Subject: Hot-plug power supply for our 1U rack server

Hello,

Our 1U server runs on two power supplies side by side. They share the load, so either can be changed while the server works. Please design this slide-in module: mains in (100 to 240 V, IEC 60320 C14 inlet), 350 W at 12 V out, plus a 12 V, 1 A standby feed. We expect to buy 200,000 a year and aim at 30 dollars each.

The technician stands in the hot aisle with one hand free. He pulls the cord, releases the module with a thumb force of at most 20 N and draws it out without tools. A new module locks by itself when pushed home. People will tug at a locked one, so it must take 150 N. The cord must not work loose, and the module's state should show from a few steps away. Keep the module under 850 g. With the cord out, nothing may stand more than 45 mm in front of the bay.

The bay exists. Seen from the aisle, its opening is 56 wide and 41 high, and a stop ends the travel 260 mm behind its face. The socket takes a 1.6 mm card edge that reaches 9 mm past the stop, lies 5 mm above the module's underside and runs from 20.5 to 50.7 mm from the module's left side. A keying post at the rear left needs a free pocket 18 wide and 14 deep, over the full height. The left wall has an opening to lock into, 5 to 15 mm behind the face and 24 high, at mid height. The roof is bare metal, for earthing.

Cooling air comes from the server at up to 45 °C and must leave into the hot aisle no more than 20 K warmer. A dead module must not pull down the 12 V rail or let hot air flow back. The output must ride through 10 ms without mains. IEC 62368-1 applies.

Regards,
Server hardware purchasing

# The design

**What the bay and the hand ask**

The bay leaves room for a case 55 wide, 40 high and 260 long, with 0.5 mm of play at each side. I expect about 91% efficiency at full load, so some 35 W becomes heat. At 45 °C, a rise of 15 K needs 35 / (1.1 × 1,005 × 15) = 2.1 l/s of air.

The main mechanical load is the 150 N tug on a locked module. It runs from the handle through the front panel and the case to the catch.

**A fan that fits neither end**

A 38 mm fan fills the height and is a stock size. Beside the inlet it doesn't fit: the inlet's flange is 24 wide, and 24 + 38 = 62 is more than the 56 of the bay. At the rear, the pocket leaves 56 − 18 = 38, with nothing for sheet or play. So the fan stands across the duct in the middle, with the output stage behind it and the mains stage in front.

Between two 0.8 sheets there are 38.4 mm, which leaves 0.4 for rubber. The cover therefore has a window over the fan. The fan's top lies at 39.5, and two silicone caps hold it 0.7 off the floor. A wing on the left cap closes most of the gap beside the fan.

**A folded case**

An extruded aluminium tube would be stiff, but it needs machining for the window, the pocket and every vent, and the board must go in from one end. The price rules that out. Three pieces of galvanised steel do the job: a U-shaped base, a cover and a nose. They come off the die with their finish on.

The sheet is 0.8 thick. The three pieces hold about 51,000 mm² of it, so 1.2 sheet would add 51,000 × 0.4 × 0.00785 = 160 g to a module of 720 g and break the 850 g limit.

**One strip for catch and spring**

A pivoted lever with a pin and a coil spring would also lock. It is at least three pieces to make and fit, and the price asks for fewer. I use one leaf of 0.8 stainless spring steel, riveted inside the left wall. Two wings bent out at 40° pass through slots and stand 2.0 mm proud. Their rear edges are ramps, so the module locks itself. Their front edges are square and catch behind the bay's sheet.

The front rivet is 40.5 mm behind the catching edges and 67 mm behind the middle of the thumb tab. As a cantilever 17 wide, the leaf needs about 6 N at the tab to sink the teeth by 2 mm, plus its preload. The edge of the nose's notch stops it after 6.0 mm.

The handle lies 38 mm from the latch side. A tug therefore turns the front of the case toward the catch and deepens its grip.

**The crowded front face**

Tab, inlet and handle share the front. Lying flat, the inlet's flange would take 32 mm instead of 24 and push the handle past the end of the flat face, so the inlet stands upright.

The handle is a loop of clear polycarbonate. A steel bail would carry the load too, but it would need a separate window for the status light. Here a two-colour LED shines into the upper foot. The opening at the bar is 21 high and, with the cord's strap rolled up, 20 deep, but it narrows to 10.7 between the feet, so even one finger is a tight fit. Taken as a simple beam 28 mm long, the bar sees 150 × 28 / 4 = 1,050 N·mm, about 22 MPa. A hook-and-loop strap round the bar holds the cord.

**Air out beside the cord**

The bay covers most of the nose's top and bottom vents, so I don't count on them. The nose's right side slants back by 17 mm and leaves a pocket that opens toward the aisle. Its vents and those in the front give about 320 mm². At 2.1 l/s the air leaves at 6.6 m/s and costs about 65 Pa, against the fan's 300 Pa at no flow. The rear grilles have about 890 mm² and cost little; if the keying post covers the corner's 310 mm², it is still only about 20 Pa.

The fan is fed from the shared 12 V rail, so it keeps turning when its own module is dead.

**Mains over a steel floor**

The board stands on seven 5 mm standoffs. The bulk capacitor's terminals, at about 395 V, end only 1.8 mm above the steel. A folded liner of 0.4 flame-retardant polycarbonate lies between. The inlet's earth wire goes to a stud in the base. Two spring arches on the cover rise 1.85 mm and press on the bay's roof across a gap of about 1 mm.

The capacitor is 220 µF and holds 17.2 J. Ten milliseconds at 385 W take 3.9 J, which leaves the bus near 350 V. Switches at the output, which aren't drawn, block reverse current, so a dead module takes little more than its fan's 6 W from the rail. A small separate transformer supplies standby.

**Forming at 200,000 a year**

Base, cover, nose, leaf and arches come from progressive dies. The case bends have an inside radius of 1.0, the webs between the rear vents are as wide as the sheet is thick, and collars give the screws 1.8 mm of thread. The leaf's bends have a radius of four thicknesses.

Handle and tab are injection moulded, with draft and cored walls. The caps are pressed in silicone. The liner is cut on a steel-rule die and folded hot. Both heat sinks are sawn from one extruded section, then drilled and tapped.

**Bought in**

Fan, inlet, wound parts, capacitors, semiconductors, plugs, standoffs, rivets, screws and strap are all catalogue types or wound to order.

**Order of assembly**

The base gets its standoffs, stud, liner and leaf. The nose is fitted with handle, lamp and wired inlet on the bench, then riveted to the base. The finished board goes in with its rear 10° up, slides 17 mm forward under the nose's roof, drops and is screwed down. Mains plug, earth lug and tab follow from the open top and front. The fan drops in with its caps and pins. The cover, with its arches staked on, closes the case with seven screws. The cover's labels and the strap come last.

**Against the brief**

*Fit.* Bay: met, 55 wide and 40.1 high over the warning label; only the sprung catches and arches stand out further. Card edge: met, 1.6 thick, 9 past the stop, 5 above the underside and from 20.5 to 50.7. Locking opening: met, the teeth span 5.5 to 13.5 behind the face and 19.8 in height. Pocket: met, 19 × 15. C14 inlet: met. Projection: met, 40.4 mm over the rolled strap. Mass: open, 720 g as drawn; the small board parts that aren't drawn must be weighed and stay under 130 g.

*Handling.* Tool-free swap: met. One-handed: open; the rolled strap must move off the bar or the feet spread to let a finger in, then to be tested. Self-locking: met; with the module pushed fully away from the catch, 1.0 mm still holds. Thumb force: about 6 N plus preload, to be tested. The 150 N tug: handle (22 MPa against polycarbonate's 60 or so) and the leaf's two rivets (75 N each on 3 mm², 25 MPa) have ample reserve, but the nose's 0.8 sheet round the handle screws and the catch under load must be worked out, then tested. Cord retention: by the strap, if the technician closes it; to be tested. Visible state: to be tested.

*Electrical.* Output, load sharing, live swap, standby, input range, 10 ms ride-through, behaviour when dead, earthing and IEC 62368-1: to be tested.

*Air.* The 20 K limit needs 1.6 l/s: to be tested. No hot air back through a dead module: to be tested before release; with its own fan failed nothing shuts the duct, so a flap must be added.

*Price.* Not costed; the 30 dollars stay open until all pieces are priced. Coil-finished steel, the one-piece latch, the shared heat sink section and stock parts serve it.

*Weak spots still open.* The bulk capacitor stands 3.5 mm in front of the fan and shades part of its outlet; the pressure lost there and between the boards must be worked out. A narrow strip behind the control card stays open to air flowing back. With the gap under the board beside the fan it comes to about 120 mm², which passes 0.9 l/s at 65 + 20 = 85 Pa. The fan must then move 2.1 + 0.9 = 3.0 l/s, where a straight line from 300 Pa to its free 8.5 l/s still gives about 190 Pa, so air keeps leaving at the nose. The boost heat sink is small for its 13 W; its temperature at 45 °C inlet air needs a sum, and it must grow if too hot. The arches may take a set if the module is forced up against the roof; their stress when flat is still to be calculated. The mains wires are short, so their plug lifts only a little way off its pins until they are lengthened.

design.py (build123d, millimetres) builds the pieces and their assembly, and ends with product, the parts list, where each made piece names the folder of its shop programs. Its other words: bodies: what moves as one, the first standing still; joins: how the copies of a body hold; joints: a tree, each at 0 in the pose drawn; stops: copies that meet at the end of a range; cables: drawn only; order: each copy with the way it comes from, and how far; show: about six seconds of the product at work; part_of: the larger machine; in_place: wound, tied or threaded where it sits; limbs: a latch, tab or flap that bends as part of its piece; yearly: how many are made in a year; spec: the ratings, loads, sizes and flows of such a product; turn: leaves its place by turning; tools: tool points with their payload. Part 1 of 2:

FILE: design.py
"""350 W hot-plug server power supply. The inlet faces -y; x = 0 is the latch side."""
from math import atan2, cos, degrees, hypot, radians, sin, tan

from build123d import *


# Case
W, H, L = 55, 40, 260
T, R = 0.8, 1.0  # sheet, and the inside radius of its bends
BEND = T + R
RELIEF = 1.2
SEAM = 17  # where base and cover begin
WALL_H, SKIRT_Z = 39.5, 31.6  # top of the base's walls, bottom of the cover's skirts
SKIRT_Y = (46, 28)  # where the left and right skirts begin
KEY_X, KEY_Y = 19, 245  # the rear left corner is cut away as a key
SCREW_Z = 35.2
LEFT_SCREWS = (64, 236)
RIGHT_SCREWS = (128.3, 168.2, 256)
TOP_SCREW = (44.5, 22)
M3, M3_CLEAR, M3_HEAD, COLLAR_H, SINK_ANGLE = 3, 3.4, 5.4, 1, 120
RIVET_D, RIVET_HOLE, RIVET_HEAD = 2.4, 2.5, 4.2
RIGHT_RIVETS = ((21.7, 14.3), (21.7, 28))
LEFT_RIVETS = ((9, 6.8), (9, 33.2))
EARTH_STUD, STUD_SEAT, STUD_SUNK = (33, 33.4), 6.4, 0.7  # the stud is clinched into a dimple
WASHER_T, LUG_T = 0.4, 0.6
PEG, PEG_D, PEG_H = (30, 30.5), 2, 0.4  # half-shear under the cover's right skirt
SIGHT_Y, SIGHT_Z = 240, 6.3  # hole and slot at the right wall's rear end
STANDOFFS = ((11.2, 30.5), (46, 45.5), (47.5, 126), (28, 251.5), (6.5, 101), (14.2, 175), (48.5, 171.5))
STANDOFF_D = 4.2
RECESSES = ((92, 47, 78), (205.5, 47, 69))  # for the labels: middle y, width, length
RECESS_H, LABEL_T, LABEL_MARGIN = 0.2, 0.1, 2
WARNING_AT, WARNING_SIDE = (38.6, 39), 15.5
RATING_Z, RATING_SIZE = 16.4, (8.4, 7.6)
GRILLE_W, GRILLE_H, GRILLE_WEB, GRILLE_TOP = (3.5, 4.7), 5, 0.8, 37  # the rear is 40% open
GRILLE_SCREW, GRILLE_EAR = (255, 10.7), 6.6
FLANGE_X, FLANGE_TOP, TOE_Y = 51.6, 30, (254, 257.9)  # the rear grille's flange, whose toe stands in the floor

# Nose
NOSE_W, NOSE_TAPER, NOSE_END = 43.5, 0.8, 26.5
CHIN_END = 18.5  # of the bottom flap
NOSE_Z = (T, H - T - NOSE_TAPER)  # bottom and top of the front face
WING_RUN = W - T - NOSE_W
WING_ANGLE, WING_LEN = degrees(atan2(SEAM, WING_RUN)), hypot(SEAM, WING_RUN)
VENT, VENT_SHORT, VENT_R = 4, 1.8, 0.5
TOP_VENT_X, TOP_VENT_PITCH = 4.4, 5.15
TOP_VENTS = ((4.4, VENT_SHORT, 8), (8.4, VENT, 9), (13.5, VENT, 9))  # y, length, count
WING_VENT, WING_VENT_S, WING_VENT_Z, WING_PITCH = 3.7, 4.6, 33.9, (4.9, 5.15)
FRONT_VENT_X, FRONT_VENT_W = 5.3, 3.6
FRONT_VENTS = ((12.8, 3.6), (8.6, VENT_SHORT))  # from the middle height, and height

# Grounding fingers
FINGER_X, FINGER_Y, FINGER_WINDOW = (9, 20.8), 41.3, (7.6, 14)
FINGER_W, FINGER_T, FINGER_RISE, FINGER_CROWN = 6.2, 0.1, 3.2, 8
STAKE_Y, STAKE_D, STAKE_H = 50.3, 2, 0.48

# Latch
LEAF_T, LEAF_R, LEAF_W = 0.8, 3.2, 12.4
LEAF_RIVETS, LEAF_ROOT, LEAF_END, ROOT_W, WAIST_W = (46, 66), 36, 71, 17, 9
LEAF_JOG_Y, LEAF_JOG_ANGLE = -5, 70
TOOTH_Y, TOOTH_Z, TOOTH_LEG, TOOTH_ANGLE = (5.5, 13.5), (4.9, 9.9), 3.2, 40
TANG_W, TANG_LEN, BARB, BITE = 9, 14, 0.4, 0.15
LATCH_PLAY = 0.7
NOTCH_X, NOTCH_H = 7.6, LEAF_W + 2 * LATCH_PLAY
TAB_X, TAB_Y, TAB_T, TAB_H, TAB_LEN = 7, -10.5, 5.2, 16.2, 21
LATCH_SWING = round(degrees(atan2(NOTCH_X - T - LEAF_T, LEAF_ROOT)), 1)

# Inlet, IEC 60320 C14
INLET_X, INLET_FLANGE, INLET_BODY, INLET_RECESS = 20.7, (24, 32, 3), (19.6, 27.2, 16), (16.3, 24.25, 17)
PIN_SPAN, PIN_OFFSET, PIN_LEN, EARTH_LEAD, PIN_TAIL = 14, 4, 12, 3, 22
WIRE_D, SLEEVE_END = 2.2, 27

# Handle and strap
HANDLE_X, HANDLE_T, HANDLE_LEN, HANDLE_Z = 38.1, 8.5, 34, (1.7, 36.5)
BAR_Y, ARM, HANDLE_WALL = (-33, -27), 7, 2
FOOT_Z = (11, 21.7)  # inner faces of the two feet
HANDLE_SCREWS, LAMP_Z, LAMP_HOLE, LAMP_END = (6.3, 32.5), 26, 4.4, 8
FOOT_HOLES = [(z, 2.4, 10) for z in HANDLE_SCREWS] + [(LAMP_Z, LAMP_HOLE + 1.1, 3)]  # height, diameter, depth
STRAP_Z, STRAP_W, STRAP_D, STRAP_T, STRAP_SHIFT = 8.9, 16, 20, 1.2, -1.6

# Fan, 38 mm frame
FAN, FAN_LEN, FAN_BORE, FAN_HOLES, FAN_HUB = 38, 28, 36, 30, 19
FAN_AT = (33.1, 148.5, 20.5)
RUBBER, EAR_T, SQUEEZE = 2.1, 2, 0.6
FAN_PIN, FAN_PIN_HEAD, FAN_LEAD_Y = 3, 6.4, 7
WINDOW_X = FAN_AT[0] - FAN / 2 - RUBBER
FAN_FRONT, FAN_REAR = FAN_AT[1] - FAN_LEN / 2, FAN_AT[1] + FAN_LEN / 2

# Liner, boards and heat sinks
LINER_T, LINER_R, LINER_Y, LINER_H = 0.4, 0.8, (CHIN_END + 0.3, 242), 31.4
BOARD_T, BOARD_Z = 1.6, 5
BOARD_TOP = BOARD_Z + BOARD_T
BOARD_HOLE, LEAD_LEN, LEAD_PLAY = 3.2, 2.7, 0.3
BOARD_X, BOARD_FRONT, LATCH_ROOM = (2, 53), 25, (7.2, LEAF_END + 3)
BOARD_TIP, BOARD_TILT, BOARD_SLIDE = 13.5, 10, 17
EDGE_X, EDGE_Y = (20.5, 50.7), 269
BOARD_OUTLINE = [
    (LATCH_ROOM[0], BOARD_FRONT), (26, BOARD_FRONT), (26, SEAM + 1), (42, SEAM + 1), (42, BOARD_TIP), (49, BOARD_TIP), (BOARD_X[1], 19.6),
    (BOARD_X[1], FAN_FRONT - 2.3), (WINDOW_X - 0.3, FAN_FRONT - 2.3), (WINDOW_X - 0.3, FAN_REAR + 2.3),
    (BOARD_X[1], FAN_REAR + 2.3), (BOARD_X[1], TOE_Y[0] - 1), (EDGE_X[1], TOE_Y[0] - 1), (EDGE_X[1], EDGE_Y), (EDGE_X[0], EDGE_Y),
    (EDGE_X[0], KEY_Y - 2), (BOARD_X[0], KEY_Y - 2), (BOARD_X[0], LATCH_ROOM[1]), LATCH_ROOM]
CARD_X, CARD_Y, CARD_SIZE = 3.4, 106, (89, 23)
TIE_Y, TIE_Z, TIE_HOLE, BUNDLE = (112, 191), 19.7, 3, 4.4  # the leads of fan, lamp and relay are tied to the card's top edge
HEADER_X, HEADER_Z, PITCH = 8, 4, 2.54
SINK_BASE, SINK_W, FIN_T, FIN_PITCH = 4, 12.5, 1.2, 4.7
FINS = [(0, SINK_W)] * 4 + [(-5, SINK_W - 2)] * 2  # from and to; the last two overhang the devices, and stay clear of the cover's skirt
SINK_PIN, SINK_PIN_HOLE, SINK_PIN_DEEP, SINK_PIN_END = 1.6, 1.5, 5, 3
DEVICE_Z, PAD_T, TAB_THICK = 17.05, 0.3, {"MOSFET": 2.7, "Boost MOSFET": 2.7, "Boost diode": 2.7, "Bridge": 3.5}
SINKS = {"Boost sink": (40, 51, 48, ("BR1", "Q1", "D1")), "Bridge sink": (31, 168, 23.5, ("Q2", "Q3"))}  # x, y, length, devices
FAN_PLUG, LAMP_PLUG, RELAY_PLUGS, PLUG_H = (8.2, 238.3), (17.2, 237.5), ((7.8, 232.7), (46.6, 16.8)), 6
CORE_LIFT, MAINS_PLUG = 2, (11.8, 8.5, 16.5)
LEADS = {  # of each piece that stands on the main board: diameter and places, in the order of their numbers
    "Mains header": (1.4, [(-3.96, 0), (3.96, 0)]),  # JST VH, three ways with the middle one left out
    "Fuse": (0.8, [(-7.5, 0), (0, 0)]),
    "Line choke": (0.8, [(6.5, -4.5), (6.5, 4.5), (-6.5, 4.5), (-6.5, -4.5)]),
    "Boost choke": (1, [(7, -5), (7, 4)]),
    "Bulk capacitor": (1.7, [(5, 0), (-5, 0)]),
    "Bridge": (1.3, [(-2.3, k * PITCH) for k in (3, 1, -1, -3)]),
    **dict.fromkeys(("MOSFET", "Boost MOSFET"), (0.8, [(-2.7, PITCH), (-6.5, 0), (-2.7, -PITCH)])),
    "Boost diode": (0.8, [(-2.7, PITCH), (-2.7, -PITCH)]),
    "Transformer": (1.6, [(k * PITCH, -6 * PITCH) for k in (5.5, 1.5)] + [(k * PITCH, 6 * PITCH) for k in (-5.5, -3.5, -1.5, 1.5, 3.5, 5.5)]),  # PQ32 bobbin
    "Standby transformer": (0.7, [(1, -7), (5, -7), (-6, -7), (-3, -7), (-4, 7), (4, 7)]),
    "Lamp header": (0.5, [(-1, 0), (1, 0)]),  # JST PH
    "Front header": (0.7, [(0, k * PITCH) for k in range(7)]),
    "Rear header": (0.7, [(0, k * PITCH) for k in (0, 1, 4, 5, 6, 7, 8, 9)]),
}
BOOST_X, BRIDGE_X = (x - PAD_T for x, *_ in SINKS.values())
SEATS = {
    "J1": ("Mains header", 32.5, 32), "F1": ("Fuse", 36, 22.5),
    "L1": ("Line choke", 21, 54.5), "L2": ("Line choke", 21, 75.5), "L3": ("Boost choke", 19.5, 90),
    "C6": ("Bulk capacitor", 25.5, 116), "BR1": ("Bridge", BOOST_X, 63.5), "D1": ("Boost diode", BOOST_X, 93.2),
    "Q1": ("Boost MOSFET", BOOST_X, 81.2), "Q2": ("MOSFET", BRIDGE_X, 173.9), "Q3": ("MOSFET", BRIDGE_X, 185.6),
    "T1": ("Transformer", 35, 209.5), "T2": ("Standby transformer", 10, 205.5), "D9": ("Lamp header", *LAMP_PLUG),
    "J3": ("Front header", HEADER_X, 110), "J4": ("Rear header", HEADER_X, 168.5)}
SINK_PINS = [(x + SINK_BASE / 2, y + end) for x, y, length, _ in SINKS.values() for end in (SINK_PIN_END, length - SINK_PIN_END)]

UP = (Align.CENTER, Align.CENTER, Align.MIN)
DOWN = (Align.CENTER, Align.CENTER, Align.MAX)


def across(y):
    """Sketch plane (x, z) that looks toward the front."""
    return Plane.XZ.offset(-y)


def left(y, z):
    """A place on the left wall's outside; its z points outward."""
    return Pos(0, y, z) * Rot(Y=-90)


def right(y, z):
    return Pos(W, y, z) * Rot(Y=90)


def span(u0, u1, v0, v1, mode=Mode.ADD):
    """A rectangle from its four edges."""
    with BuildSketch() as s:
        with Locations(((u0 + u1) / 2, (v0 + v1) / 2)):
            Rectangle(abs(u1 - u0), abs(v1 - v0))
    return add(s.sketch, mode=mode)


def bent(points, t=T, r=R):
    """Section of a bent sheet whose middle runs through the points; r may differ from bend to bend."""
    radii = r if isinstance(r, list) else [r] * (len(points) - 2)
    points = [Vector(p) for p in points]
    ways = [(b - a).normalized() for a, b in zip(points, points[1:])]
    with BuildSketch() as s:
        with BuildLine():
            for side in (Vector(0, 0, t / 2), Vector(0, 0, -t / 2)):
                here = points[0] + ways[0].cross(side)
                for corner, a, b, radius in zip(points[1:], ways, ways[1:], radii):
                    setback = (radius + t / 2) * tan(radians(a.get_angle(b) / 2))
                    flat = Line(here, corner - a * setback + a.cross(side))
                    here = TangentArc(flat @ 1, corner + b * setback + b.cross(side), tangent=a) @ 1
                Line(here, points[-1] + ways[-1].cross(side))
            for k in (0, -1):
                Line(points[k] + ways[k].cross(side), points[k] - ways[k].cross(side))
        make_face()
    return s.sketch


def grille(middle, width, columns, rows):
    with Locations((middle, GRILLE_TOP + GRILLE_WEB / 2 - rows * (GRILLE_H + GRILLE_WEB) / 2)):
        with GridLocations(width + GRILLE_WEB, GRILLE_H + GRILLE_WEB, columns, rows):
            holes = RectangleRounded(width, GRILLE_H, VENT_R)
    return holes


def collars(places):
    """Extruded and tapped M3 holes; each place lies on the face that the screw enters."""
    with Locations(places):
        Cylinder((M3 + T) / 2, T + COLLAR_H, align=DOWN)
        Cylinder(M3 / 2, T + COLLAR_H, align=DOWN, mode=Mode.SUBTRACT)


def countersinks(places, hole, head):
    with Locations(places):
        CounterSinkHole(hole / 2, head / 2, T, SINK_ANGLE)


SIDE_SCREWS = [*(left(y, SCREW_Z) for y in LEFT_SCREWS), Pos(X=KEY_X) * left(*GRILLE_SCREW), *(right(y, SCREW_Z) for y in RIGHT_SCREWS)]
NOSE_RIVETS = [left(*p) for p in LEFT_RIVETS] + [right(*p) for p in RIGHT_RIVETS]
LATCH_RIVETS = [left(y, H / 2) for y in LEAF_RIVETS]


def make_base():
    with BuildPart() as p:
        with BuildSketch(across(SEAM)):
            add(bent([(T / 2, WALL_H), (T / 2, T / 2), (W - T / 2, T / 2), (W - T / 2, WALL_H)]))
        extrude(amount=SEAM - L)
        with BuildSketch(Plane.YZ) as ear:  # the left wall runs on beside the nose
            span(0.4, SEAM, BEND + 0.6, H - BEND + 0.2)
            fillet(ear.vertices().group_by(Axis.X)[0], 1)
        extrude(amount=T)
        with BuildSketch():  # key
            span(0, KEY_X + BEND, KEY_Y, L)
            span(KEY_X, KEY_X + BEND + RELIEF, KEY_Y, KEY_Y + 1.5)
            span(T + BEND + RELIEF - 0.2, KEY_X + BEND + RELIEF, KEY_Y - T - 0.3, KEY_Y)  # this edge backs the key's grille
            span(FLANGE_X - 0.75, FLANGE_X + 0.75, TOE_Y[0] - 0.4, TOE_Y[1] + 0.4)  # slot for the rear grille's toe
        extrude(amount=H, mode=Mode.SUBTRACT)
        with BuildSketch(across(KEY_Y + 1.5)):  # wall of the key
            add(bent([(KEY_X + T / 2, H - T - 0.2), (KEY_X + T / 2, T / 2), (KEY_X + BEND + 1, T / 2)]))
        extrude(amount=KEY_Y + 1.5 - L)
        with BuildSketch(Plane.YZ.offset(KEY_X)):
            add(grille((KEY_Y + 1.5 + L) / 2, GRILLE_W[1], 2, 3))
        extrude(amount=T, mode=Mode.SUBTRACT)
        with BuildSketch(Plane.YZ):  # slots for the latch's teeth
            with Locations((sum(TOOTH_Y) / 2, H / 2)), GridLocations(0, sum(TOOTH_Z), 1, 2):
                RectangleRounded(TOOTH_Y[1] - TOOTH_Y[0] + 2, TOOTH_Z[1] - TOOTH_Z[0] + 2 * LATCH_PLAY - 0.2, VENT_R)
        extrude(amount=T, mode=Mode.SUBTRACT)
        with BuildSketch(Plane.YZ.offset(W)):
            with Locations((SIGHT_Y - 1, SIGHT_Z)):
                SlotOverall(6, 3)
            span(SIGHT_Y - 4, SIGHT_Y + 4, 0, BEND + 0.6)
        extrude(amount=-BEND - 0.6, mode=Mode.SUBTRACT)
        with Locations(STANDOFFS):
            Hole(STANDOFF_D / 2)
        with Locations(right(*PEG)):
            Cylinder(PEG_D / 2, T + PEG_H, align=DOWN)
            Cylinder(PEG_D / 2, PEG_H, align=DOWN, mode=Mode.SUBTRACT)
        for z, mode in ((-T, Mode.ADD), (0, Mode.SUBTRACT)):
            with Locations(left(*EARTH_STUD) * Pos(Z=z)):
                Cone(STUD_SEAT / 2, STUD_SEAT / 2 + STUD_SUNK, STUD_SUNK, align=DOWN, mode=mode)
        with Locations(left(*EARTH_STUD)):
            Hole(M3 / 2, STUD_SUNK + T)
        countersinks(SIDE_SCREWS, M3_CLEAR, M3_HEAD)
        countersinks(NOSE_RIVETS + LATCH_RIVETS, RIVET_HOLE, RIVET_HEAD)
    return p.part


def make_cover(staked=True):
    mid, x0, x1 = H - T / 2, T + BEND, W - T - BEND  # the top is flat from x0 to x1
    lip_y, lip_x, ear_z = FAN_REAR + EAR_T, (WINDOW_X + 3, x1 - 2), GRILLE_SCREW[1] - GRILLE_EAR / 2
    grilles = ((x0 + RELIEF, KEY_X - RELIEF, KEY_Y, 0.1, 3, 6), (KEY_X + T + BEND, FLANGE_X - R - T / 2, L, ear_z, 5, 5))
    with BuildPart() as p:
        with BuildSketch(Plane.XY.offset(H)):
            span(x0, x1, SEAM, KEY_Y - BEND)
            span(KEY_X, x1, SEAM, L - BEND)
            span(T + 0.1, x0, SEAM, SKIRT_Y[0] - RELIEF)
            span(x1, W - T - 0.1, SEAM, SKIRT_Y[1] - RELIEF)
            span(WINDOW_X, x1, FAN_FRONT - 0.3, lip_y, Mode.SUBTRACT)
            span(WINDOW_X, lip_x[1] + RELIEF, lip_y, lip_y + BEND, Mode.SUBTRACT)
            with Locations([(x, FINGER_Y) for x in FINGER_X]):
                RectangleRounded(*FINGER_WINDOW, VENT_R, mode=Mode.SUBTRACT)
        extrude(amount=-T)
        skirts = ((1.5 * T, x0, SKIRT_Y[0], KEY_Y - BEND), (W - 1.5 * T, x1, SKIRT_Y[1], FAN_FRONT - EAR_T - 0.2), (W - 1.5 * T, x1, lip_y, L - BEND + 1.2))
        for x, root, y0, y1 in skirts:
            with BuildSketch(across(y0)):
                add(bent([(x, SKIRT_Z), (x, mid), (root + (root - x) / 2, mid)]))
            extrude(amount=y0 - y1)
        with BuildSketch(Plane.YZ.offset(lip_x[0])):  # lip behind the fan
            add(bent([(lip_y + T / 2, H - 3.6), (lip_y + T / 2, mid), (lip_y + 3, mid)]))
        extrude(amount=lip_x[1] - lip_x[0])
        with BuildSketch(across(lip_y)):  # its ends lie just over the tips of the fan's pins
            for side in (-1, 1):
                span(FAN_AT[0] + side * (FAN_HOLES / 2 - FAN_PIN), FAN_AT[0] + side * FAN / 2, 0, FAN_AT[2] + (FAN_HOLES + FAN_PIN) / 2 + 0.3)
        extrude(amount=-T, mode=Mode.SUBTRACT)
        for (xa, xb, y, z, *count), width in zip(grilles, GRILLE_W):
            with BuildSketch(Plane.YZ.offset(xa)):
                add(bent([(y - T / 2, z), (y - T / 2, mid), (y - 3, mid)]))
            extrude(amount=xb - xa)
            with BuildSketch(across(y)):
                add(grille((xa + xb) / 2, width, *count))
            extrude(amount=T, mode=Mode.SUBTRACT)
        with BuildSketch(Plane.XY.offset(ear_z)):  # ear that screws the rear grille to the key's wall
            x, y = KEY_X + 1.5 * T, L - T / 2
            add(bent([(x, GRILLE_SCREW[0] - GRILLE_EAR / 2), (x, y), (x + BEND, y)]))
        extrude(amount=GRILLE_EAR)
        with BuildSketch(Plane.XY.offset(ear_z)):  # a flange stiffens each grille
            add(bent([(FLANGE_X, TOE_Y[0]), (FLANGE_X, y), (FLANGE_X - BEND, y)]))
            x, y = grilles[0][0] - R - T / 2, KEY_Y - T / 2
            add(bent([(x, y - 4), (x, y), (x + BEND, y)]))
        extrude(amount=FLANGE_TOP - ear_z)
        with BuildSketch(Plane.YZ.offset(FLANGE_X)) as toe:
            span(*TOE_Y, 0.1, ear_z)
            chamfer(toe.vertices().group_by(Axis.Y)[0], 0.5)
        extrude(amount=T / 2, both=True)
        for y, w, length in RECESSES:  # the warning label has no recess
            for z, mode in ((H - T, Mode.ADD), (H, Mode.SUBTRACT)):
                with BuildSketch(Plane.XY.offset(z - RECESS_H)):
                    with Locations((W / 2, y)):
                        RectangleRounded(w, length, 2)
                extrude(amount=RECESS_H, taper=-45, mode=mode)
        with Locations([(x, STAKE_Y, H) for x in FINGER_X]):  # half-sheared pegs, staked over the fingers
            Cylinder(STAKE_D / 2, T + (FINGER_T if staked else STAKE_H), align=DOWN)
            Cylinder(STAKE_D / 2, STAKE_H, align=DOWN, mode=Mode.SUBTRACT)
            if staked:
                with Locations((0, 0, -T - FINGER_T)):
                    Cylinder(0.7 * STAKE_D, (STAKE_H - FINGER_T) / 2, align=DOWN)
        collars([s * Pos(Z=-T) for s in SIDE_SCREWS])
        countersinks([(*TOP_SCREW, H)], M3_CLEAR, M3_HEAD)
    return p.part

def make_nose():
    low, high = NOSE_Z
    gap = BEND + 0.3  # the bends end so far short of the corners
    wing = Plane((NOSE_W, 0, 0), x_dir=(WING_RUN, SEAM, 0), z_dir=(SEAM, -WING_RUN, 0))
    roof = Plane((0, 0, high), x_dir=(1, 0, 0), z_dir=(0, -NOSE_TAPER, SEAM))
    with BuildPart() as flaps:  # top, front and bottom; the top's seam with the cover runs right across
        with BuildSketch(Plane.YZ):
            add(bent([(CHIN_END, low + T / 2), (T / 2, low + T / 2), (T / 2, high - T / 2), (SEAM, H - 1.5 * T), (NOSE_END, H - 1.5 * T)]))
        extrude(amount=W)
        with BuildSketch():
            Polygon((T + 0.1, gap), (NOSE_W + WING_RUN * gap / SEAM, gap), (W - T - 0.1, SEAM - 0.2), (W - T - 0.1, NOSE_END), (T + 0.1, NOSE_END), align=None)
            span(T + gap, NOSE_W - 1.3, 0, SEAM)
        extrude(amount=H, mode=Mode.INTERSECT)
        with BuildSketch():  # the bottom flap clears the base's bends
            span(0, BEND + 0.2, SEAM - 1, NOSE_END)
            span(W - BEND - 0.2, W, 0, NOSE_END)
        extrude(amount=H / 2, mode=Mode.SUBTRACT)
        with BuildSketch(roof, Plane.XY.offset(low)):  # the bottom's vents
            for y, length, count in TOP_VENTS:
                with Locations([(TOP_VENT_X + k * TOP_VENT_PITCH, y) for k in range(count)]):
                    RectangleRounded(VENT, length, VENT_R)
            Polygon((NOSE_W - 1.4, 0), (W, 0), (W - T - 1.4, SEAM), align=None, mode=Mode.SUBTRACT)  # a web stays along the slanted edge
        extrude(amount=2 * T, both=True, mode=Mode.SUBTRACT)
    with BuildPart() as p:
        with BuildSketch(Plane.XY.offset(low + gap)):  # left ears, front, slanted wing and right flange
            corners = [T / 2 * tan(radians(a / 2)) for a in (WING_ANGLE, 90 - WING_ANGLE)]
            add(bent([(1.5 * T, SEAM - 3), (1.5 * T, T / 2), (NOSE_W - corners[0], T / 2), (W - 1.5 * T, SEAM + corners[1]), (W - 1.5 * T, NOSE_END)]))
        extrude(amount=high - low - 2 * gap)
        with BuildSketch(wing):
            s0, s1, edge = 1.5, WING_LEN - 1, T + 0.15
            Polygon((s0, low + edge), (s1, low + edge), (s1, high - edge + NOSE_TAPER * s1 / WING_LEN), (s0, high - edge), align=None)
        extrude(amount=-T)
        add(flaps.part)
        with BuildSketch(wing):
            for k in range(3):
                s, z = WING_VENT_S + k * WING_PITCH[0], WING_VENT_Z
                with Locations([(s, z - row * WING_PITCH[1]) for row in range(6)]):
                    RectangleRounded(WING_VENT, VENT, VENT_R)
                with Locations((s, z - 6 * WING_PITCH[1] + (VENT - VENT_SHORT) / 2)):
                    RectangleRounded(WING_VENT, VENT_SHORT, VENT_R)
        extrude(amount=-T, mode=Mode.SUBTRACT)
        with BuildSketch(Plane.YZ):  # room for the latch between the ears
            reach = TOOTH_Z[1] + LATCH_PLAY
            span(0, SEAM, (H - NOTCH_H) / 2, (H + NOTCH_H) / 2)
            span(BEND + 1.6, SEAM, H / 2 - reach, H / 2 + reach)
        extrude(amount=NOTCH_X, mode=Mode.SUBTRACT)
        with BuildSketch(across(0)):
            for z, height in FRONT_VENTS:
                with Locations((FRONT_VENT_X, H / 2 - z), (FRONT_VENT_X, H / 2 + z)):
                    RectangleRounded(FRONT_VENT_W, height, VENT_R)
            with Locations((INLET_X, H / 2)):
                RectangleRounded(INLET_BODY[0] + 0.2, INLET_BODY[1] + 0.2, 1)
            with Locations([(HANDLE_X, z) for z in HANDLE_SCREWS]):
                Circle(M3_CLEAR / 2)
            with Locations((HANDLE_X, LAMP_Z)):
                Circle(LAMP_HOLE / 2)
        extrude(amount=-T, mode=Mode.SUBTRACT)
        with Locations([r * Pos(Z=-T) for r in NOSE_RIVETS]):
            Cylinder(RIVET_HOLE / 2, T, align=DOWN, mode=Mode.SUBTRACT)
        collars([(*TOP_SCREW, H - T)])
    return p.part


def make_finger():
    """About the middle of its window, with z = 0 at the cover's underside. It is staked under the cover, and its free foot slides on top."""
    z, edge, root = -FINGER_T / 2, FINGER_WINDOW[1] / 2, STAKE_Y - FINGER_Y
    with BuildPart() as p:
        with BuildSketch(Plane.YZ):
            add(bent([(root + 2.4, z), (edge - 0.3, z), (0, FINGER_RISE), (-edge - 0.3, T - z), (-edge - 1.5, T - z)], FINGER_T, [1, FINGER_CROWN, 1]))
        extrude(amount=FINGER_W / 2, both=True)
        with Locations((0, root)):
            Hole(STAKE_D / 2 + 0.05)
    return p.part


def make_latch_leaf():
    """As it lies against the wall, toward which it is sprung; its middle height is z = 0."""
    x, (front, rear), relief = T + LEAF_T / 2, TOOTH_Y, 2 * LEAF_T
    jog = (TAB_X - x) / tan(radians(LEAF_JOG_ANGLE))
    tip = TAB_Y - TANG_LEN
    with BuildPart() as p:
        with BuildSketch():
            add(bent([(x, LEAF_END), (x, LEAF_JOG_Y), (TAB_X, LEAF_JOG_Y - jog), (TAB_X, TAB_Y)], LEAF_T, LEAF_R))
        extrude(amount=LEAF_W / 2, both=True)
        with BuildSketch(Plane.YZ.offset(T)) as root:
            span(rear, LEAF_END, -ROOT_W / 2, ROOT_W / 2)
            chamfer(root.vertices().group_by(Axis.X)[-1], 1.5)
        extrude(amount=LEAF_T)
        with BuildSketch(Plane.YZ.offset(T)):
            for side in (-1, 1):
                span(front - relief, rear + relief, side * WAIST_W / 2, side * ROOT_W)
        extrude(amount=LEAF_T, mode=Mode.SUBTRACT)
        a = radians(TOOTH_ANGLE)  # the teeth are wings, bent out through the wall; their square front edges catch
        setback = (LEAF_R + LEAF_T / 2) * tan(a / 2)
        z = TOOTH_Z[0] + setback
        tip_x, tip_z = x - (setback + TOOTH_LEG) * sin(a), z + (setback + TOOTH_LEG) * cos(a)
        with BuildSketch(across(front)):
            add(bent([(tip_x, -tip_z), (x, -z), (x, z), (tip_x, tip_z)], LEAF_T, LEAF_R))
        extrude(amount=front - rear)
        for side in (-1, 1):  # and their rear edges are ramps
            with BuildSketch(Plane((tip_x, 0, side * tip_z), x_dir=(0, 1, 0), z_dir=(side * cos(a), 0, sin(a)))):
                Polygon((front + 1, 0), (rear, -TOOTH_LEG), (rear, 0), align=None)
            extrude(amount=LEAF_T, both=True, mode=Mode.SUBTRACT)
        with BuildSketch(Plane.YZ.offset(TAB_X)):  # tang, with two barbs a side
            half = [(TAB_Y, TANG_W / 2)]
            for y in (TAB_Y - 4, TAB_Y - 9):
                half += [(y, TANG_W / 2), (y, TANG_W / 2 + BARB), (y - 3, TANG_W / 2)]
            half += [(tip, TANG_W / 2 - 1)]
            Polygon(*half, *[(y, -z) for y, z in reversed(half)], align=None)
        extrude(amount=LEAF_T / 2, both=True)
        with Locations([left(y, 0) * Pos(Z=-T) for y in LEAF_RIVETS]):
            Cylinder(RIVET_HOLE / 2, LEAF_T, align=DOWN, mode=Mode.SUBTRACT)
    return p.part


def make_release_tab():
    """About the middle of its rear face."""
    with BuildPart() as p:
        with BuildSketch(across(0)):
            Rectangle(TAB_T, TAB_H)
        extrude(amount=TAB_LEN, taper=0.6)
        fillet(p.edges().filter_by(Axis.X).group_by(Axis.Y)[0], 6)
        fillet([e for e in p.edges() if abs(e.center().X) > 1 and e.center().Y < -1], 1.2)
        with BuildSketch(across(0)):  # core, with a groove for each edge of the tang, into which the barbs bite
            Rectangle(2.4, TANG_W - 2)
        extrude(amount=TAB_LEN - 2, taper=0.6, mode=Mode.SUBTRACT)
        with BuildSketch(across(0)):
            Rectangle(LEAF_T, TANG_W + 2 * (BARB - BITE))
        extrude(amount=TANG_LEN + 0.5, mode=Mode.SUBTRACT)
    return p.part


def make_handle():
    """Its middle plane is x = 0."""
    (z0, z1), (y0, y1) = HANDLE_Z, BAR_Y
    outside = [(1, z1), (5 - HANDLE_LEN, z1), (-HANDLE_LEN, z1 - 4), (-HANDLE_LEN, z1 - ARM), (y0, z1 - ARM - 1),
               (y0, z0 + ARM + 0.5), (-HANDLE_LEN, z0 + ARM - 0.5), (-HANDLE_LEN, z0 + 4), (4 - HANDLE_LEN, z0), (1, z0)]
    inside = [(1, FOOT_Z[0]), (-10, FOOT_Z[0]), (-16, z0 + ARM - 0.3), (y1, z0 + ARM - 0.3), (y1, z1 - ARM), (-21, z1 - ARM), (-8, FOOT_Z[1]), (1, FOOT_Z[1])]
    with BuildPart() as p:
        with BuildSketch(Plane.YZ) as loop:
            Polygon(*outside, *inside, align=None)
            fillet([v for v in loop.vertices() if v.X < 0], 1.2)
        extrude(amount=HANDLE_T / 2, taper=1)
        chamfer(p.faces().sort_by(Axis.X)[-1].edges(), 0.6)
        mirror(about=Plane.YZ)
        split(bisect_by=across(0))
        with BuildSketch(Plane.YZ.offset(-HANDLE_T / 2)):  # cored out from the inlet's side
            w, mid = HANDLE_WALL, (y0 + y1) / 2
            Polygon((-12, z1 - w), (5.7 - HANDLE_LEN, z1 - w), (mid - 0.9, z1 - 4.5), (mid - 0.9, z0 + 4.5), (5 - HANDLE_LEN, z0 + w), (-12, z0 + w),
                    (-12, FOOT_Z[0] - 3), (-15.6, z0 + ARM - w - 0.3), (mid + 0.9, z0 + ARM - w - 0.3), (mid + 0.9, z1 - ARM + w), (-20.4, z1 - ARM + w),
                    (-7.4, FOOT_Z[1] + w), (-5, FOOT_Z[1] + w), (-5, HANDLE_SCREWS[1] - 3.2), (-12, HANDLE_SCREWS[1] - 3.2), align=None)
        extrude(amount=HANDLE_T - w, taper=1, mode=Mode.SUBTRACT)
        for z, d, depth in FOOT_HOLES:
            with Locations(Pos(Z=z) * Rot(X=-90)):
                Hole(d / 2, depth)
    return p.part


def make_isolator(side):
    """A rubber cap for the fan's left (-1) or right (1) side, about the fan's middle."""
    floor, roof = T - FAN_AT[2], H - T + SQUEEZE - FAN_AT[2]
    inner, outer = side * FAN / 2, side * (FAN / 2 + RUBBER)
    with BuildPart() as p:
        with BuildSketch(Plane.YZ.offset(inner)):
            span(-FAN_LEN / 2 - EAR_T, FAN_LEN / 2 + EAR_T, floor, roof)
            span(-FAN_LEN / 2, FAN_LEN / 2 + EAR_T, roof, H - FAN_AT[2])
        extrude(amount=side * RUBBER)
        chamfer(p.edges().filter_by(Axis.Y).group_by(Axis.Z)[0].sort_by(Axis.X)[::side][-1], R)
        x, z = side * FAN_HOLES / 2, FAN_HOLES / 2
        for end in (-1, 1):  # ears, with a keyhole for the fan's pin above and a tight peg below
            with BuildSketch(across(end * FAN_LEN / 2)):
                span(inner, inner - side * 6.5, floor, roof)
                Circle(FAN_BORE / 2, mode=Mode.SUBTRACT)
                span(0, x, z - 0.4 * FAN_PIN, z + 0.4 * FAN_PIN, Mode.SUBTRACT)
                with Locations((x, z)):
                    Circle(FAN_PIN / 2, mode=Mode.SUBTRACT)
            extrude(amount=-end * EAR_T)
            with BuildSketch(across(end * FAN_LEN / 2)):
                with Locations((x, -z)):
                    Circle(1.65)
            extrude(amount=2 * end)
        if side < 0:  # a wing shuts the way round the fan and lets two leads by; a slot passes the fan's own
            lead_top = BOARD_TOP + CARD_SIZE[1] + BUNDLE - FAN_AT[2]
            with BuildSketch(across(-FAN_LEN / 2)):
                span(CARD_X + BOARD_T + 0.3 - FAN_AT[0], outer, BOARD_TOP + 0.2 - FAN_AT[2], roof)
                span(T + BEND - FAN_AT[0], outer, lead_top, roof)
            extrude(amount=EAR_T)
            with BuildSketch(Plane.YZ):
                SlotCenterPoint((FAN_LEN, 0), (FAN_LEAD_Y, 0), 3)
            extrude(amount=-FAN, mode=Mode.SUBTRACT)
    return p.part


def make_liner():
    x, z = T + LINER_T / 2, T + LINER_T / 2
    edge = T + LINER_T + LINER_R
    with BuildPart() as p:
        with BuildSketch(across(LINER_Y[0])):
            add(bent([(x, LINER_H), (x, z), (W - x, z), (W - x, LINER_H)], LINER_T, LINER_R))
        extrude(amount=LINER_Y[0] - LINER_Y[1])
        with BuildSketch():
            span(0, edge, 0, LATCH_ROOM[1])
            span(W - edge, W, 0, PEG[0] + 3)
            span(WINDOW_X - 0.5, W, FAN_FRONT - EAR_T - 0.5, FAN_REAR + EAR_T + 0.5)
            span(W - edge, W, SIGHT_Y - 6, L)
            with Locations(STANDOFFS):
                Circle(STANDOFF_D / 2 + 0.5)
        extrude(amount=H, mode=Mode.SUBTRACT)
    return p.part


def make_label(width, length):
    with BuildPart() as p:
        with BuildSketch():
            RectangleRounded(width, length, 1)
        extrude(amount=LABEL_T)
    return p.part


def make_front_label():
    return make_label(*(size - 2 * LABEL_MARGIN for size in RECESSES[0][1:]))


def make_rear_label():
    return make_label(*(size - 2 * LABEL_MARGIN for size in RECESSES[1][1:]))


def make_rating_label():
    return make_label(*RATING_SIZE)


def make_warning_label():
    with BuildPart() as p:
        with BuildSketch() as s:
            RegularPolygon(WARNING_SIDE / 2 / cos(radians(30)), 3, rotation=90)
            fillet(s.vertices(), 0.5)
        extrude(amount=LABEL_T)
    return p.part


def make_sink(name):
    """Its flat face is x = 0, and it runs from y = 0."""
    _, y0, length, devices = SINKS[name]
    with BuildPart() as p:
        with BuildSketch(across(0)) as section:
            span(0, SINK_BASE, 0, len(FINS) * FIN_PITCH + FIN_T)
            for k, fin in enumerate(FINS, 1):
                span(*fin, k * FIN_PITCH, k * FIN_PITCH + FIN_T)
            fillet(section.vertices(), 0.4)
        extrude(amount=-length)
        with Locations([left(SEATS[ref][2] - y0, DEVICE_Z) for ref in devices]):
            Cylinder(M3 / 2, SINK_BASE + 1, align=DOWN, mode=Mode.SUBTRACT)
        with Locations([(SINK_BASE / 2, y) for y in (SINK_PIN_END, length - SINK_PIN_END)]):
            Cylinder(SINK_PIN_HOLE / 2, SINK_PIN_DEEP + 0.5, align=UP, mode=Mode.SUBTRACT)
    return p.part


def make_boost_sink():
    return make_sink("Boost sink")


def make_bridge_sink():
    return make_sink("Bridge sink")


def make_main_board():
    with BuildPart() as p:
        with BuildSketch() as s:
            Polygon(*BOARD_OUTLINE, align=None)
            fillet(s.vertices(), 0.9)
            with Locations(STANDOFFS):
                Circle(BOARD_HOLE / 2, mode=Mode.SUBTRACT)
            with Locations(SINK_PINS):
                Circle((SINK_PIN + LEAD_PLAY) / 2, mode=Mode.SUBTRACT)
            for piece, x, y in SEATS.values():
                d, places = LEADS[piece]
                with Locations([(x + u, y + v) for u, v in places]):
                    Circle((d + LEAD_PLAY) / 2, mode=Mode.SUBTRACT)
        extrude(amount=BOARD_T)
    return p.part


def make_control_card():
    """Its x runs along the case and its y upward."""
    with BuildPart() as p:
        with BuildSketch():
            span(0, CARD_SIZE[0], 0, CARD_SIZE[1])
            for piece, _, y in (SEATS["J3"], SEATS["J4"]):
                d, places = LEADS[piece]
                with Locations([(y + v - CARD_Y, HEADER_Z) for _, v in places]):
                    Circle((d + LEAD_PLAY) / 2, mode=Mode.SUBTRACT)
            with Locations([(y - CARD_Y, TIE_Z) for y in TIE_Y]):
                Circle(TIE_HOLE / 2, mode=Mode.SUBTRACT)
        extrude(amount=BOARD_T)
    return p.part


# Bought pieces


def leads(piece, up=0.5, down=LEAD_LEN):
    d, places = LEADS[piece]
    with Locations([(u, v, -down) for u, v in places]):
        Cylinder(d / 2, down + up, align=UP)


def make_choke(piece, outer, bore, thick):
    with BuildPart() as p:
        with BuildSketch(across(0)):
            with Locations((0, outer / 2 + 1)):
                Circle(outer / 2)
                Circle(bore / 2, mode=Mode.SUBTRACT)
        extrude(amount=thick / 2, both=True)
        fillet(p.edges().filter_by(GeomType.CIRCLE), 2.5)
        Box(17, thick, 2, align=UP)
        leads(piece)
    return p.part


def make_transformer(piece, width, depth, height, length):
    with BuildPart() as p:
        Box(width, length, CORE_LIFT, align=UP)  # the bobbin's foot holds the core off the board
        with Locations((0, 0, CORE_LIFT)):
            Box(width, depth, height, align=UP)  # core
        with Locations((0, 0, CORE_LIFT + height / 2)):  # windings
            Cylinder(min(width, length) / 2 - 2.5, 0.6 * height)
        leads(piece)
    return p.part


def make_bulk_capacitor():
    with BuildPart() as p:
        Cylinder(15, 25, align=UP)
        fillet(p.edges().filter_by(GeomType.CIRCLE), 1)
        leads("Bulk capacitor", down=4)
    return p.part


def make_fuse():
    """It stands upright; its upper lead comes back down in a sleeve."""
    x = LEADS["Fuse"][1][0][0]
    with BuildPart() as p:
        Cylinder(2.8, 22, align=UP)
        with BuildLine(Plane.XZ):
            FilletPolyline((0, 21), (0, 24.5), (x, 24.5), (x, 0), radius=2)
        with BuildSketch(Plane.XY.offset(21)):
            Circle(0.8)
        sweep()
        leads("Fuse")
    return p.part


def make_mains_header():
    width, depth, _ = MAINS_PLUG
    with BuildPart() as p:
        Box(width, depth, 3.2, align=UP)
        with BuildSketch(Plane.YZ):  # wall with the catch
            y = depth / 2
            Polygon((y - 1, 0), (y, 0), (y, 7.4), (y + 0.6, 7.4), (y, 9.4), (y - 1, 9.4), align=None)
        extrude(amount=2.6, both=True)
        leads("Mains header", 10.9)
    return p.part


def make_mains_plug():
    (width, depth, top), (d, places) = MAINS_PLUG, LEADS["Mains header"]
    y = depth / 2
    with BuildPart() as p:
        with BuildSketch(Plane.YZ):
            span(-y, y - 1.1, 3.2, top)
        extrude(amount=width / 2, both=True)
        with BuildSketch(Plane.YZ):  # latch
            span(0, y + 1.6, 12.5, 13.5)
            span(y + 0.7, y + 1.6, 6, top)
            span(y + 0.1, y + 1.6, 6, 7.35)
        extrude(amount=2.6, both=True)
        with Locations(places):
            Cylinder(d / 2, 11.5, align=UP, mode=Mode.SUBTRACT)
    return p.part


def make_device(piece, width, height, hole):
    """An insulated power package; its back is x = 0, and its hole lies so far over its body's foot."""
    foot = DEVICE_Z - hole
    with BuildPart() as p:
        with BuildSketch(Plane.YZ):
            span(-width / 2, width / 2, foot, foot + height)
            with Locations((0, DEVICE_Z)):
                Circle(1.6, mode=Mode.SUBTRACT)
        extrude(amount=-TAB_THICK[piece])
        if piece != "Bridge":
            with BuildSketch(Plane.YZ):
                span(-width / 2, width / 2, foot, DEVICE_Z - 3.4)
            extrude(amount=-4.6)
        leads(piece, foot + 1.5)
        if piece == "MOSFET":  # the drain's lead is cranked forward
            with Locations((-5.7, 0, foot + 1.2)):
                Box(2.4, 0.8, 0.8)
    return p.part


def make_pad(width):
    with BuildPart() as p:
        with BuildSketch(Plane.YZ):
            span(-width / 2, width / 2, 2, DEVICE_Z + 5)
            with Locations((0, DEVICE_Z)):
                Circle(1.6, mode=Mode.SUBTRACT)
        extrude(amount=PAD_T)
    return p.part


def make_header(piece):  # its bent pins lie inside one block
    d, places = LEADS[piece]
    face = CARD_X + BOARD_T - HEADER_X
    with BuildPart() as p:
        with BuildSketch():
            span(face, PITCH / 2, -PITCH / 2, places[-1][1] + PITCH / 2)
        extrude(amount=HEADER_Z + PITCH / 2)
        leads(piece)
        with Locations([Pos(face, v, HEADER_Z) * Rot(Y=90) for _, v in places]):
            Cylinder(d / 2, BOARD_T + 0.8, align=DOWN)
    return p.part


def make_lamp():
    """About its hole in the nose; it shines into the handle's foot."""
    with BuildPart() as p:
        with BuildSketch():
            span(0, 1.5, -2.6, LAMP_END)
            span(0, 1.9, 1.7, 2.7)
        revolve(axis=Axis.Y)
        fillet(p.edges().sort_by(Axis.Y)[0], 1.3)
    return p.part


def make_lamp_clip():
    """Its two fingers catch behind the nose, and the lamp's rim between them."""
    r = LAMP_HOLE / 2
    with BuildPart() as p:
        with BuildSketch():
            Polygon((0, -0.8), (r + 0.4, -0.8), (r + 0.4, 0), (r, 0), (r, T), (r + 0.3, T), (r, 4.5), (0, 4.5), align=None)
        revolve(axis=Axis.Y)
        add(make_lamp(), mode=Mode.SUBTRACT)
        with Locations((0, 2.5, 0)):
            Box(2 * LAMP_HOLE, 5, 1, mode=Mode.SUBTRACT)
    return p.part

def make_lamp_header():
    with BuildPart() as p:
        Box(5.9, 4.5, PLUG_H, align=UP)
        leads("Lamp header")
    return p.part


def make_fan_frame():
    half = FAN_LEN / 2
    with BuildPart() as p:
        with BuildSketch():  # two flanges and the barrel between them
            Polygon((FAN_BORE / 2, -half), (28, -half), (28, 3.5 - half), (20.5, 3.5 - half), (20.5, -3), (24, 5.5), (24, 7.5), (20.2, 7.5),
                    (20.2, half - 3.5), (28, half - 3.5), (28, half), (FAN_BORE / 2, half), align=None)
        revolve(axis=Axis.Y)
        with BuildSketch(across(half)):
            Rectangle(FAN, FAN)
            with GridLocations(FAN_HOLES, FAN_HOLES, 2, 2):
                Circle(1.55, mode=Mode.SUBTRACT)
        extrude(amount=FAN_LEN, mode=Mode.INTERSECT)
        with BuildSketch(across(-half)):  # motor on its vanes
            Circle(FAN_HUB / 2)
            with PolarLocations(FAN_BORE / 4 + 0.3, 5):
                Rectangle(FAN_BORE / 2, 1)
        extrude(amount=-8)
        with BuildSketch(across(0)):
            Circle(1.5)
        extrude(amount=8, both=True)
    return p.part


def make_fan_rotor():
    with BuildPart() as p:
        with BuildSketch(across(-5.8)):
            Circle(FAN_HUB / 2)
        extrude(amount=-19)
        fillet(p.edges().sort_by(Axis.Y)[-1], 2)
        with BuildSketch(across(-5), mode=Mode.PRIVATE) as blades:
            with PolarLocations(13.2, 5):
                Rectangle(8.4, 1.4)
        for blade in blades.sketch.faces():
            add(Solid.extrude_linear_with_rotation(blade, (0, -5, 0), (0, 15, 0), 60))
        with BuildSketch(across(-5.8)):
            Circle(1.53)
        extrude(amount=-14, mode=Mode.SUBTRACT)
    return p.part


def make_fan_pin():
    """About the underside of its head; its split tip has a barb at each side."""
    grip, r = FAN_LEN + 2 * EAR_T, FAN_PIN / 2
    with BuildPart() as p:
        with BuildSketch():
            Polygon((0, -1.2), (FAN_PIN_HEAD / 2, -1.2), (FAN_PIN_HEAD / 2, 0), (r, 0), (r, grip + 2), (0, grip + 2), align=None)
        revolve(axis=Axis.Y)
        with BuildSketch():
            Polygon((-r - 0.5, grip), (r + 0.5, grip), (r - 0.3, grip + 2), (0.3 - r, grip + 2), align=None)
        extrude(amount=0.8, both=True)
        with Locations((0, grip, 0)):
            Box(1.1, 12, FAN_PIN, mode=Mode.SUBTRACT)
    return p.part


def make_cable_tie():
    """About the middle of its hole in the card's back."""
    width, height = BOARD_T + 2.6, CARD_SIZE[1] - TIE_Z + BUNDLE
    with BuildPart() as p:
        with BuildSketch(across(0)) as band:
            span(-0.9, width + 0.9, -0.45, height + 0.9)
            fillet(band.vertices(), 0.9)
            span(0, width, 0.45, height, Mode.SUBTRACT)
        extrude(amount=1.25, both=True)
        with Locations((width + 1.8, 0, height - 1)):
            Box(3.6, 4.4, 3.8)
    return p.part


PIN_PLACES = {"L": (-PIN_OFFSET / 2, PIN_SPAN / 2), "N": (-PIN_OFFSET / 2, -PIN_SPAN / 2), "PE": (PIN_OFFSET / 2, 0)}
RECESS_FLOOR = INLET_RECESS[2] - INLET_FLANGE[2]


def make_inlet():
    """About the middle of its hole in the nose."""
    with BuildPart() as p:
        with BuildSketch(across(0)):
            RectangleRounded(*INLET_FLANGE[:2], 1.5)
        extrude(amount=INLET_FLANGE[2])
        chamfer(p.faces().sort_by(Axis.Y)[0].edges(), 0.4)
        with BuildSketch(across(0)):
            RectangleRounded(*INLET_BODY[:2], 1)
        extrude(amount=-INLET_BODY[2])
        with BuildSketch(Plane.YZ):  # snap lugs
            z = INLET_BODY[1] / 2
            Polygon((T, z + 0.5), (T, -z - 0.5), (T + 4, -z), (T + 4, z), align=None)
        extrude(amount=3, both=True)
        with BuildSketch(across(RECESS_FLOOR)) as recess:
            Rectangle(*INLET_RECESS[:2])
            chamfer(recess.vertices().group_by(Axis.X)[-1], 4.5)
            fillet(recess.vertices(), 1.5)
        extrude(amount=INLET_RECESS[2], mode=Mode.SUBTRACT)
        with BuildSketch(across(RECESS_FLOOR)):
            with Locations(list(PIN_PLACES.values())):
                Rectangle(4, 2)
        extrude(amount=-INLET_BODY[2], mode=Mode.SUBTRACT)
    return p.part


def make_inlet_pin(length):
    with BuildPart() as p:
        with BuildSketch(across(PIN_TAIL)):
            Rectangle(4, 2)
        extrude(amount=PIN_TAIL - RECESS_FLOOR + length)
        chamfer(p.faces().sort_by(Axis.Y)[0].edges(), 0.6)
        with Locations((0, PIN_TAIL - 2)):  # the wire is hooked through this eye
            Hole(0.8)
    return p.part


def make_sleeve():
    """Shrunk over a terminal and the wire that is soldered to it."""
    with BuildPart() as p:
        with BuildSketch(across(INLET_BODY[2])):
            RectangleRounded(4.8, 2.8, 0.4)
            Rectangle(4, 2, mode=Mode.SUBTRACT)
        extrude(amount=INLET_BODY[2] - PIN_TAIL - 0.4)
        with BuildSketch(across(PIN_TAIL)):
            Circle(WIRE_D / 2 + 0.4)
            Circle(WIRE_D / 2, mode=Mode.SUBTRACT)
        extrude(amount=PIN_TAIL - SLEEVE_END)
    return p.part


def make_strap():
    """Rolled up round the handle's bar, about the bar's middle."""
    step = (STRAP_T + 0.25) / 2
    with BuildPart() as p:
        with BuildSketch():
            with BuildLine():
                for k in range(5):  # half turns from the free end inward
                    CenterArc((STRAP_SHIFT - step / 2 * (-1) ** k, 0), (STRAP_D - STRAP_T) / 2 + step / 2 - k * step, 180 + 180 * k, 180)
            trace(line_width=STRAP_T)
            with Locations((STRAP_SHIFT, 0)):
                Circle(STRAP_D / 2 - 4.2 * step)
            Rectangle(HANDLE_T, BAR_Y[1] - BAR_Y[0], mode=Mode.SUBTRACT)
        extrude(amount=STRAP_W)
    return p.part


def sunk_head(shank, head, length):
    with BuildSketch(Plane.XZ) as s:
        depth = (head - shank) / 2 / tan(radians(SINK_ANGLE / 2))
        Polygon((0, 0), (0, -length), (shank / 2, -length), (shank / 2, -depth), (head / 2, 0), align=None)
    revolve(s.sketch, Axis.Z)


def cross_recess(z, size, depth):
    with Locations((0, 0, z)):
        Box(size, 0.7, depth, align=DOWN, mode=Mode.SUBTRACT)
        Box(0.7, size, depth, align=DOWN, mode=Mode.SUBTRACT)


def make_case_screw():
    with BuildPart() as p:
        sunk_head(M3, M3_HEAD, 5)
        cross_recess(0, 2.6, 1.2)
    return p.part


def make_pan_screw(d, length):
    with BuildPart() as p:
        Cylinder(2.8, 2.4, align=UP)
        fillet(p.edges().sort_by(Axis.Z)[-1], 1.2)
        Cylinder(d / 2, length, align=DOWN)
        cross_recess(2.4, 2.8, 1.4)
    return p.part


def make_standoff():  # without the head that is clinched flush into the floor
    with BuildPart() as p:
        Cylinder(STANDOFF_D / 2, BOARD_Z, align=UP)
        Hole(M3 / 2)
    return p.part


def make_earth_stud():
    with BuildPart() as p:
        Cylinder(2.25, 0.6, align=UP)
        Cylinder(M3 / 2, 6, align=DOWN)
    return p.part


def make_rivet():
    with BuildPart() as p:
        sunk_head(RIVET_D, RIVET_HEAD, 2 * T)
        with Locations((0, 0, -2 * T)):
            Cylinder(1.7, 1.2, align=DOWN)
        Hole(0.7)
    return p.part


def make_ring(outer, thick):
    with BuildPart() as p:
        Cylinder(outer / 2, thick, align=DOWN)
        Hole(1.6)
    return p.part


def make_earth_lug():
    with BuildPart() as p:
        add(make_ring(5.6, LUG_T))
        with Locations((0, 4.5, 0)):
            Box(3, 5, LUG_T, align=DOWN)
        with Locations(Pos(0, 8, -1.5) * Rot(X=90)):
            Cylinder(1.5, 5)
    return p.part


def make_nut():
    with BuildPart() as p:
        with BuildSketch():
            RegularPolygon(5.5 / 2, 6, major_radius=False, rotation=30)
            Circle(M3 / 2, mode=Mode.SUBTRACT)
        extrude(amount=2.4)
    return p.part


def seat(ref):
    return Pos(*SEATS[ref][1:], BOARD_TOP)


DEVICES = [ref for *_, devices in SINKS.values() for ref in devices]

if __name__ == "__main__":
    case_screw, rivet, finger, pin = make_case_screw(), make_rivet(), make_finger(), make_inlet_pin(PIN_LEN)
    board_screw, device_screw, handle_screw = make_pan_screw(M3, 5), make_pan_screw(M3, 8), make_pan_screw(2.9, 9.5)
    line_choke, mosfet, pad = make_choke("Line choke", 22, 9, 11), make_device("MOSFET", 10.2, 15.9, 12.7), make_pad(11)
    sink_pin, standoff = Cylinder(SINK_PIN / 2, SINK_PIN_DEEP + LEAD_LEN, align=UP), make_standoff()  # knurls are left smooth
    inlet, stud, washer, sleeve = Pos(INLET_X, 0, H / 2), left(*EARTH_STUD) * Pos(Z=-STUD_SUNK), make_ring(6, WASHER_T), make_sleeve()
    fan_pin, tie = make_fan_pin(), make_cable_tie()
    poles = [inlet * Pos(PIN_PLACES[k][0], 0, PIN_PLACES[k][1]) for k in PIN_PLACES]
    tabs = [seat(ref) * Pos(-TAB_THICK[SEATS[ref][0]] - WASHER_T, 0, DEVICE_Z) * Rot(Y=-90) for ref in DEVICES]
    assembly = Compound(children=[
        Location() * make_base(),  # Base-1
        Location() * make_cover(),  # Cover-1
        Location() * make_nose(),  # Nose-1
        Location() * make_liner(),  # Liner-1
        *[Pos(x, y) * standoff for x, y in STANDOFFS],  # Standoff
        *[Pos(x, FINGER_Y, H - T) * finger for x in FINGER_X],  # Grounding finger
        Pos(W / 2, RECESSES[0][0], H - RECESS_H) * make_front_label(),  # Front label-1
        Pos(W / 2, RECESSES[1][0], H - RECESS_H) * make_rear_label(),  # Rear label-1
        Pos(*WARNING_AT, H) * make_warning_label(),  # Warning label-1
        Pos(HANDLE_X, 0, RATING_Z) * Rot(X=90) * make_rating_label(),  # Rating label-1
        Pos(Z=H / 2) * make_latch_leaf(),  # Latch leaf-1
        Pos(TAB_X, TAB_Y, H / 2) * make_release_tab(),  # Release tab-1
        Pos(X=HANDLE_X) * make_handle(),  # Handle-1
        *[Pos(HANDLE_X, T, z) * Rot(X=-90) * handle_screw for z in HANDLE_SCREWS],  # Handle screw
        Pos(HANDLE_X, sum(BAR_Y) / 2, STRAP_Z) * make_strap(),  # Cord strap-1
        inlet * make_inlet(),  # Inlet-1
        *[place * pin for place in poles[:2]],  # Inlet pin
        *[place * sleeve for place in poles],  # Sleeve
        poles[2] * make_inlet_pin(PIN_LEN + EARTH_LEAD),  # Inlet earth pin-1
        *[place * case_screw for place in (*SIDE_SCREWS, Pos(*TOP_SCREW, H))],  # Case screw
        *[place * rivet for place in NOSE_RIVETS + LATCH_RIVETS],  # Rivet
        stud * make_earth_stud(),  # Earth stud-1
        stud * Pos(Z=-T) * make_earth_lug(),  # Earth lug-1
        stud * Pos(Z=-T - LUG_T) * washer,  # Toothed washer-1
        stud * Pos(Z=-T - LUG_T - WASHER_T - 2.4) * make_nut(),  # Earth nut-1
        Pos(FAN_AT) * make_fan_frame(),  # Fan frame-1
        Pos(FAN_AT) * make_fan_rotor(),  # Fan rotor-1
        Pos(FAN_AT) * make_isolator(-1),  # Left isolator-1
        Pos(FAN_AT) * make_isolator(1),  # Right isolator-1
        *[Pos(FAN_AT) * Pos(side * FAN_HOLES / 2, -FAN_LEN / 2 - EAR_T, FAN_HOLES / 2) * fan_pin for side in (-1, 1)],  # Push pin
        Pos(Z=BOARD_Z) * make_main_board(),  # Main board-1
        *[Pos(x, y, BOARD_TOP) * board_screw for x, y in STANDOFFS],  # Board screw
        Plane((CARD_X, CARD_Y, BOARD_TOP), (0, 1, 0), (1, 0, 0)).location * make_control_card(),  # Control card-1
        *[Pos(CARD_X, y, BOARD_TOP + TIE_Z) * tie for y in TIE_Y],  # Cable tie
        seat("J1") * make_mains_header(),  # Mains header-1
        seat("J1") * make_mains_plug(),  # Mains plug-1
        seat("F1") * make_fuse(),  # Fuse-1
        seat("J3") * make_header("Front header"),  # Front header-1
        seat("J4") * make_header("Rear header"),  # Rear header-1
        *[seat(ref) * line_choke for ref in ("L1", "L2")],  # Line choke
        seat("L3") * make_choke("Boost choke", 26, 10, 15),  # Boost choke-1
        seat("C6") * make_bulk_capacitor(),  # Bulk capacitor-1
        seat("T1") * make_transformer("Transformer", 32, 22, 25, 34),  # Transformer-1
        seat("T2") * make_transformer("Standby transformer", 16, 6, 16, 17),  # Standby transformer-1
        seat("D9") * make_lamp_header(),  # Lamp header-1
        Pos(HANDLE_X, 0, LAMP_Z) * make_lamp_clip(),  # Lamp clip-1
        Pos(HANDLE_X, 0, LAMP_Z) * make_lamp(),  # Lamp-1
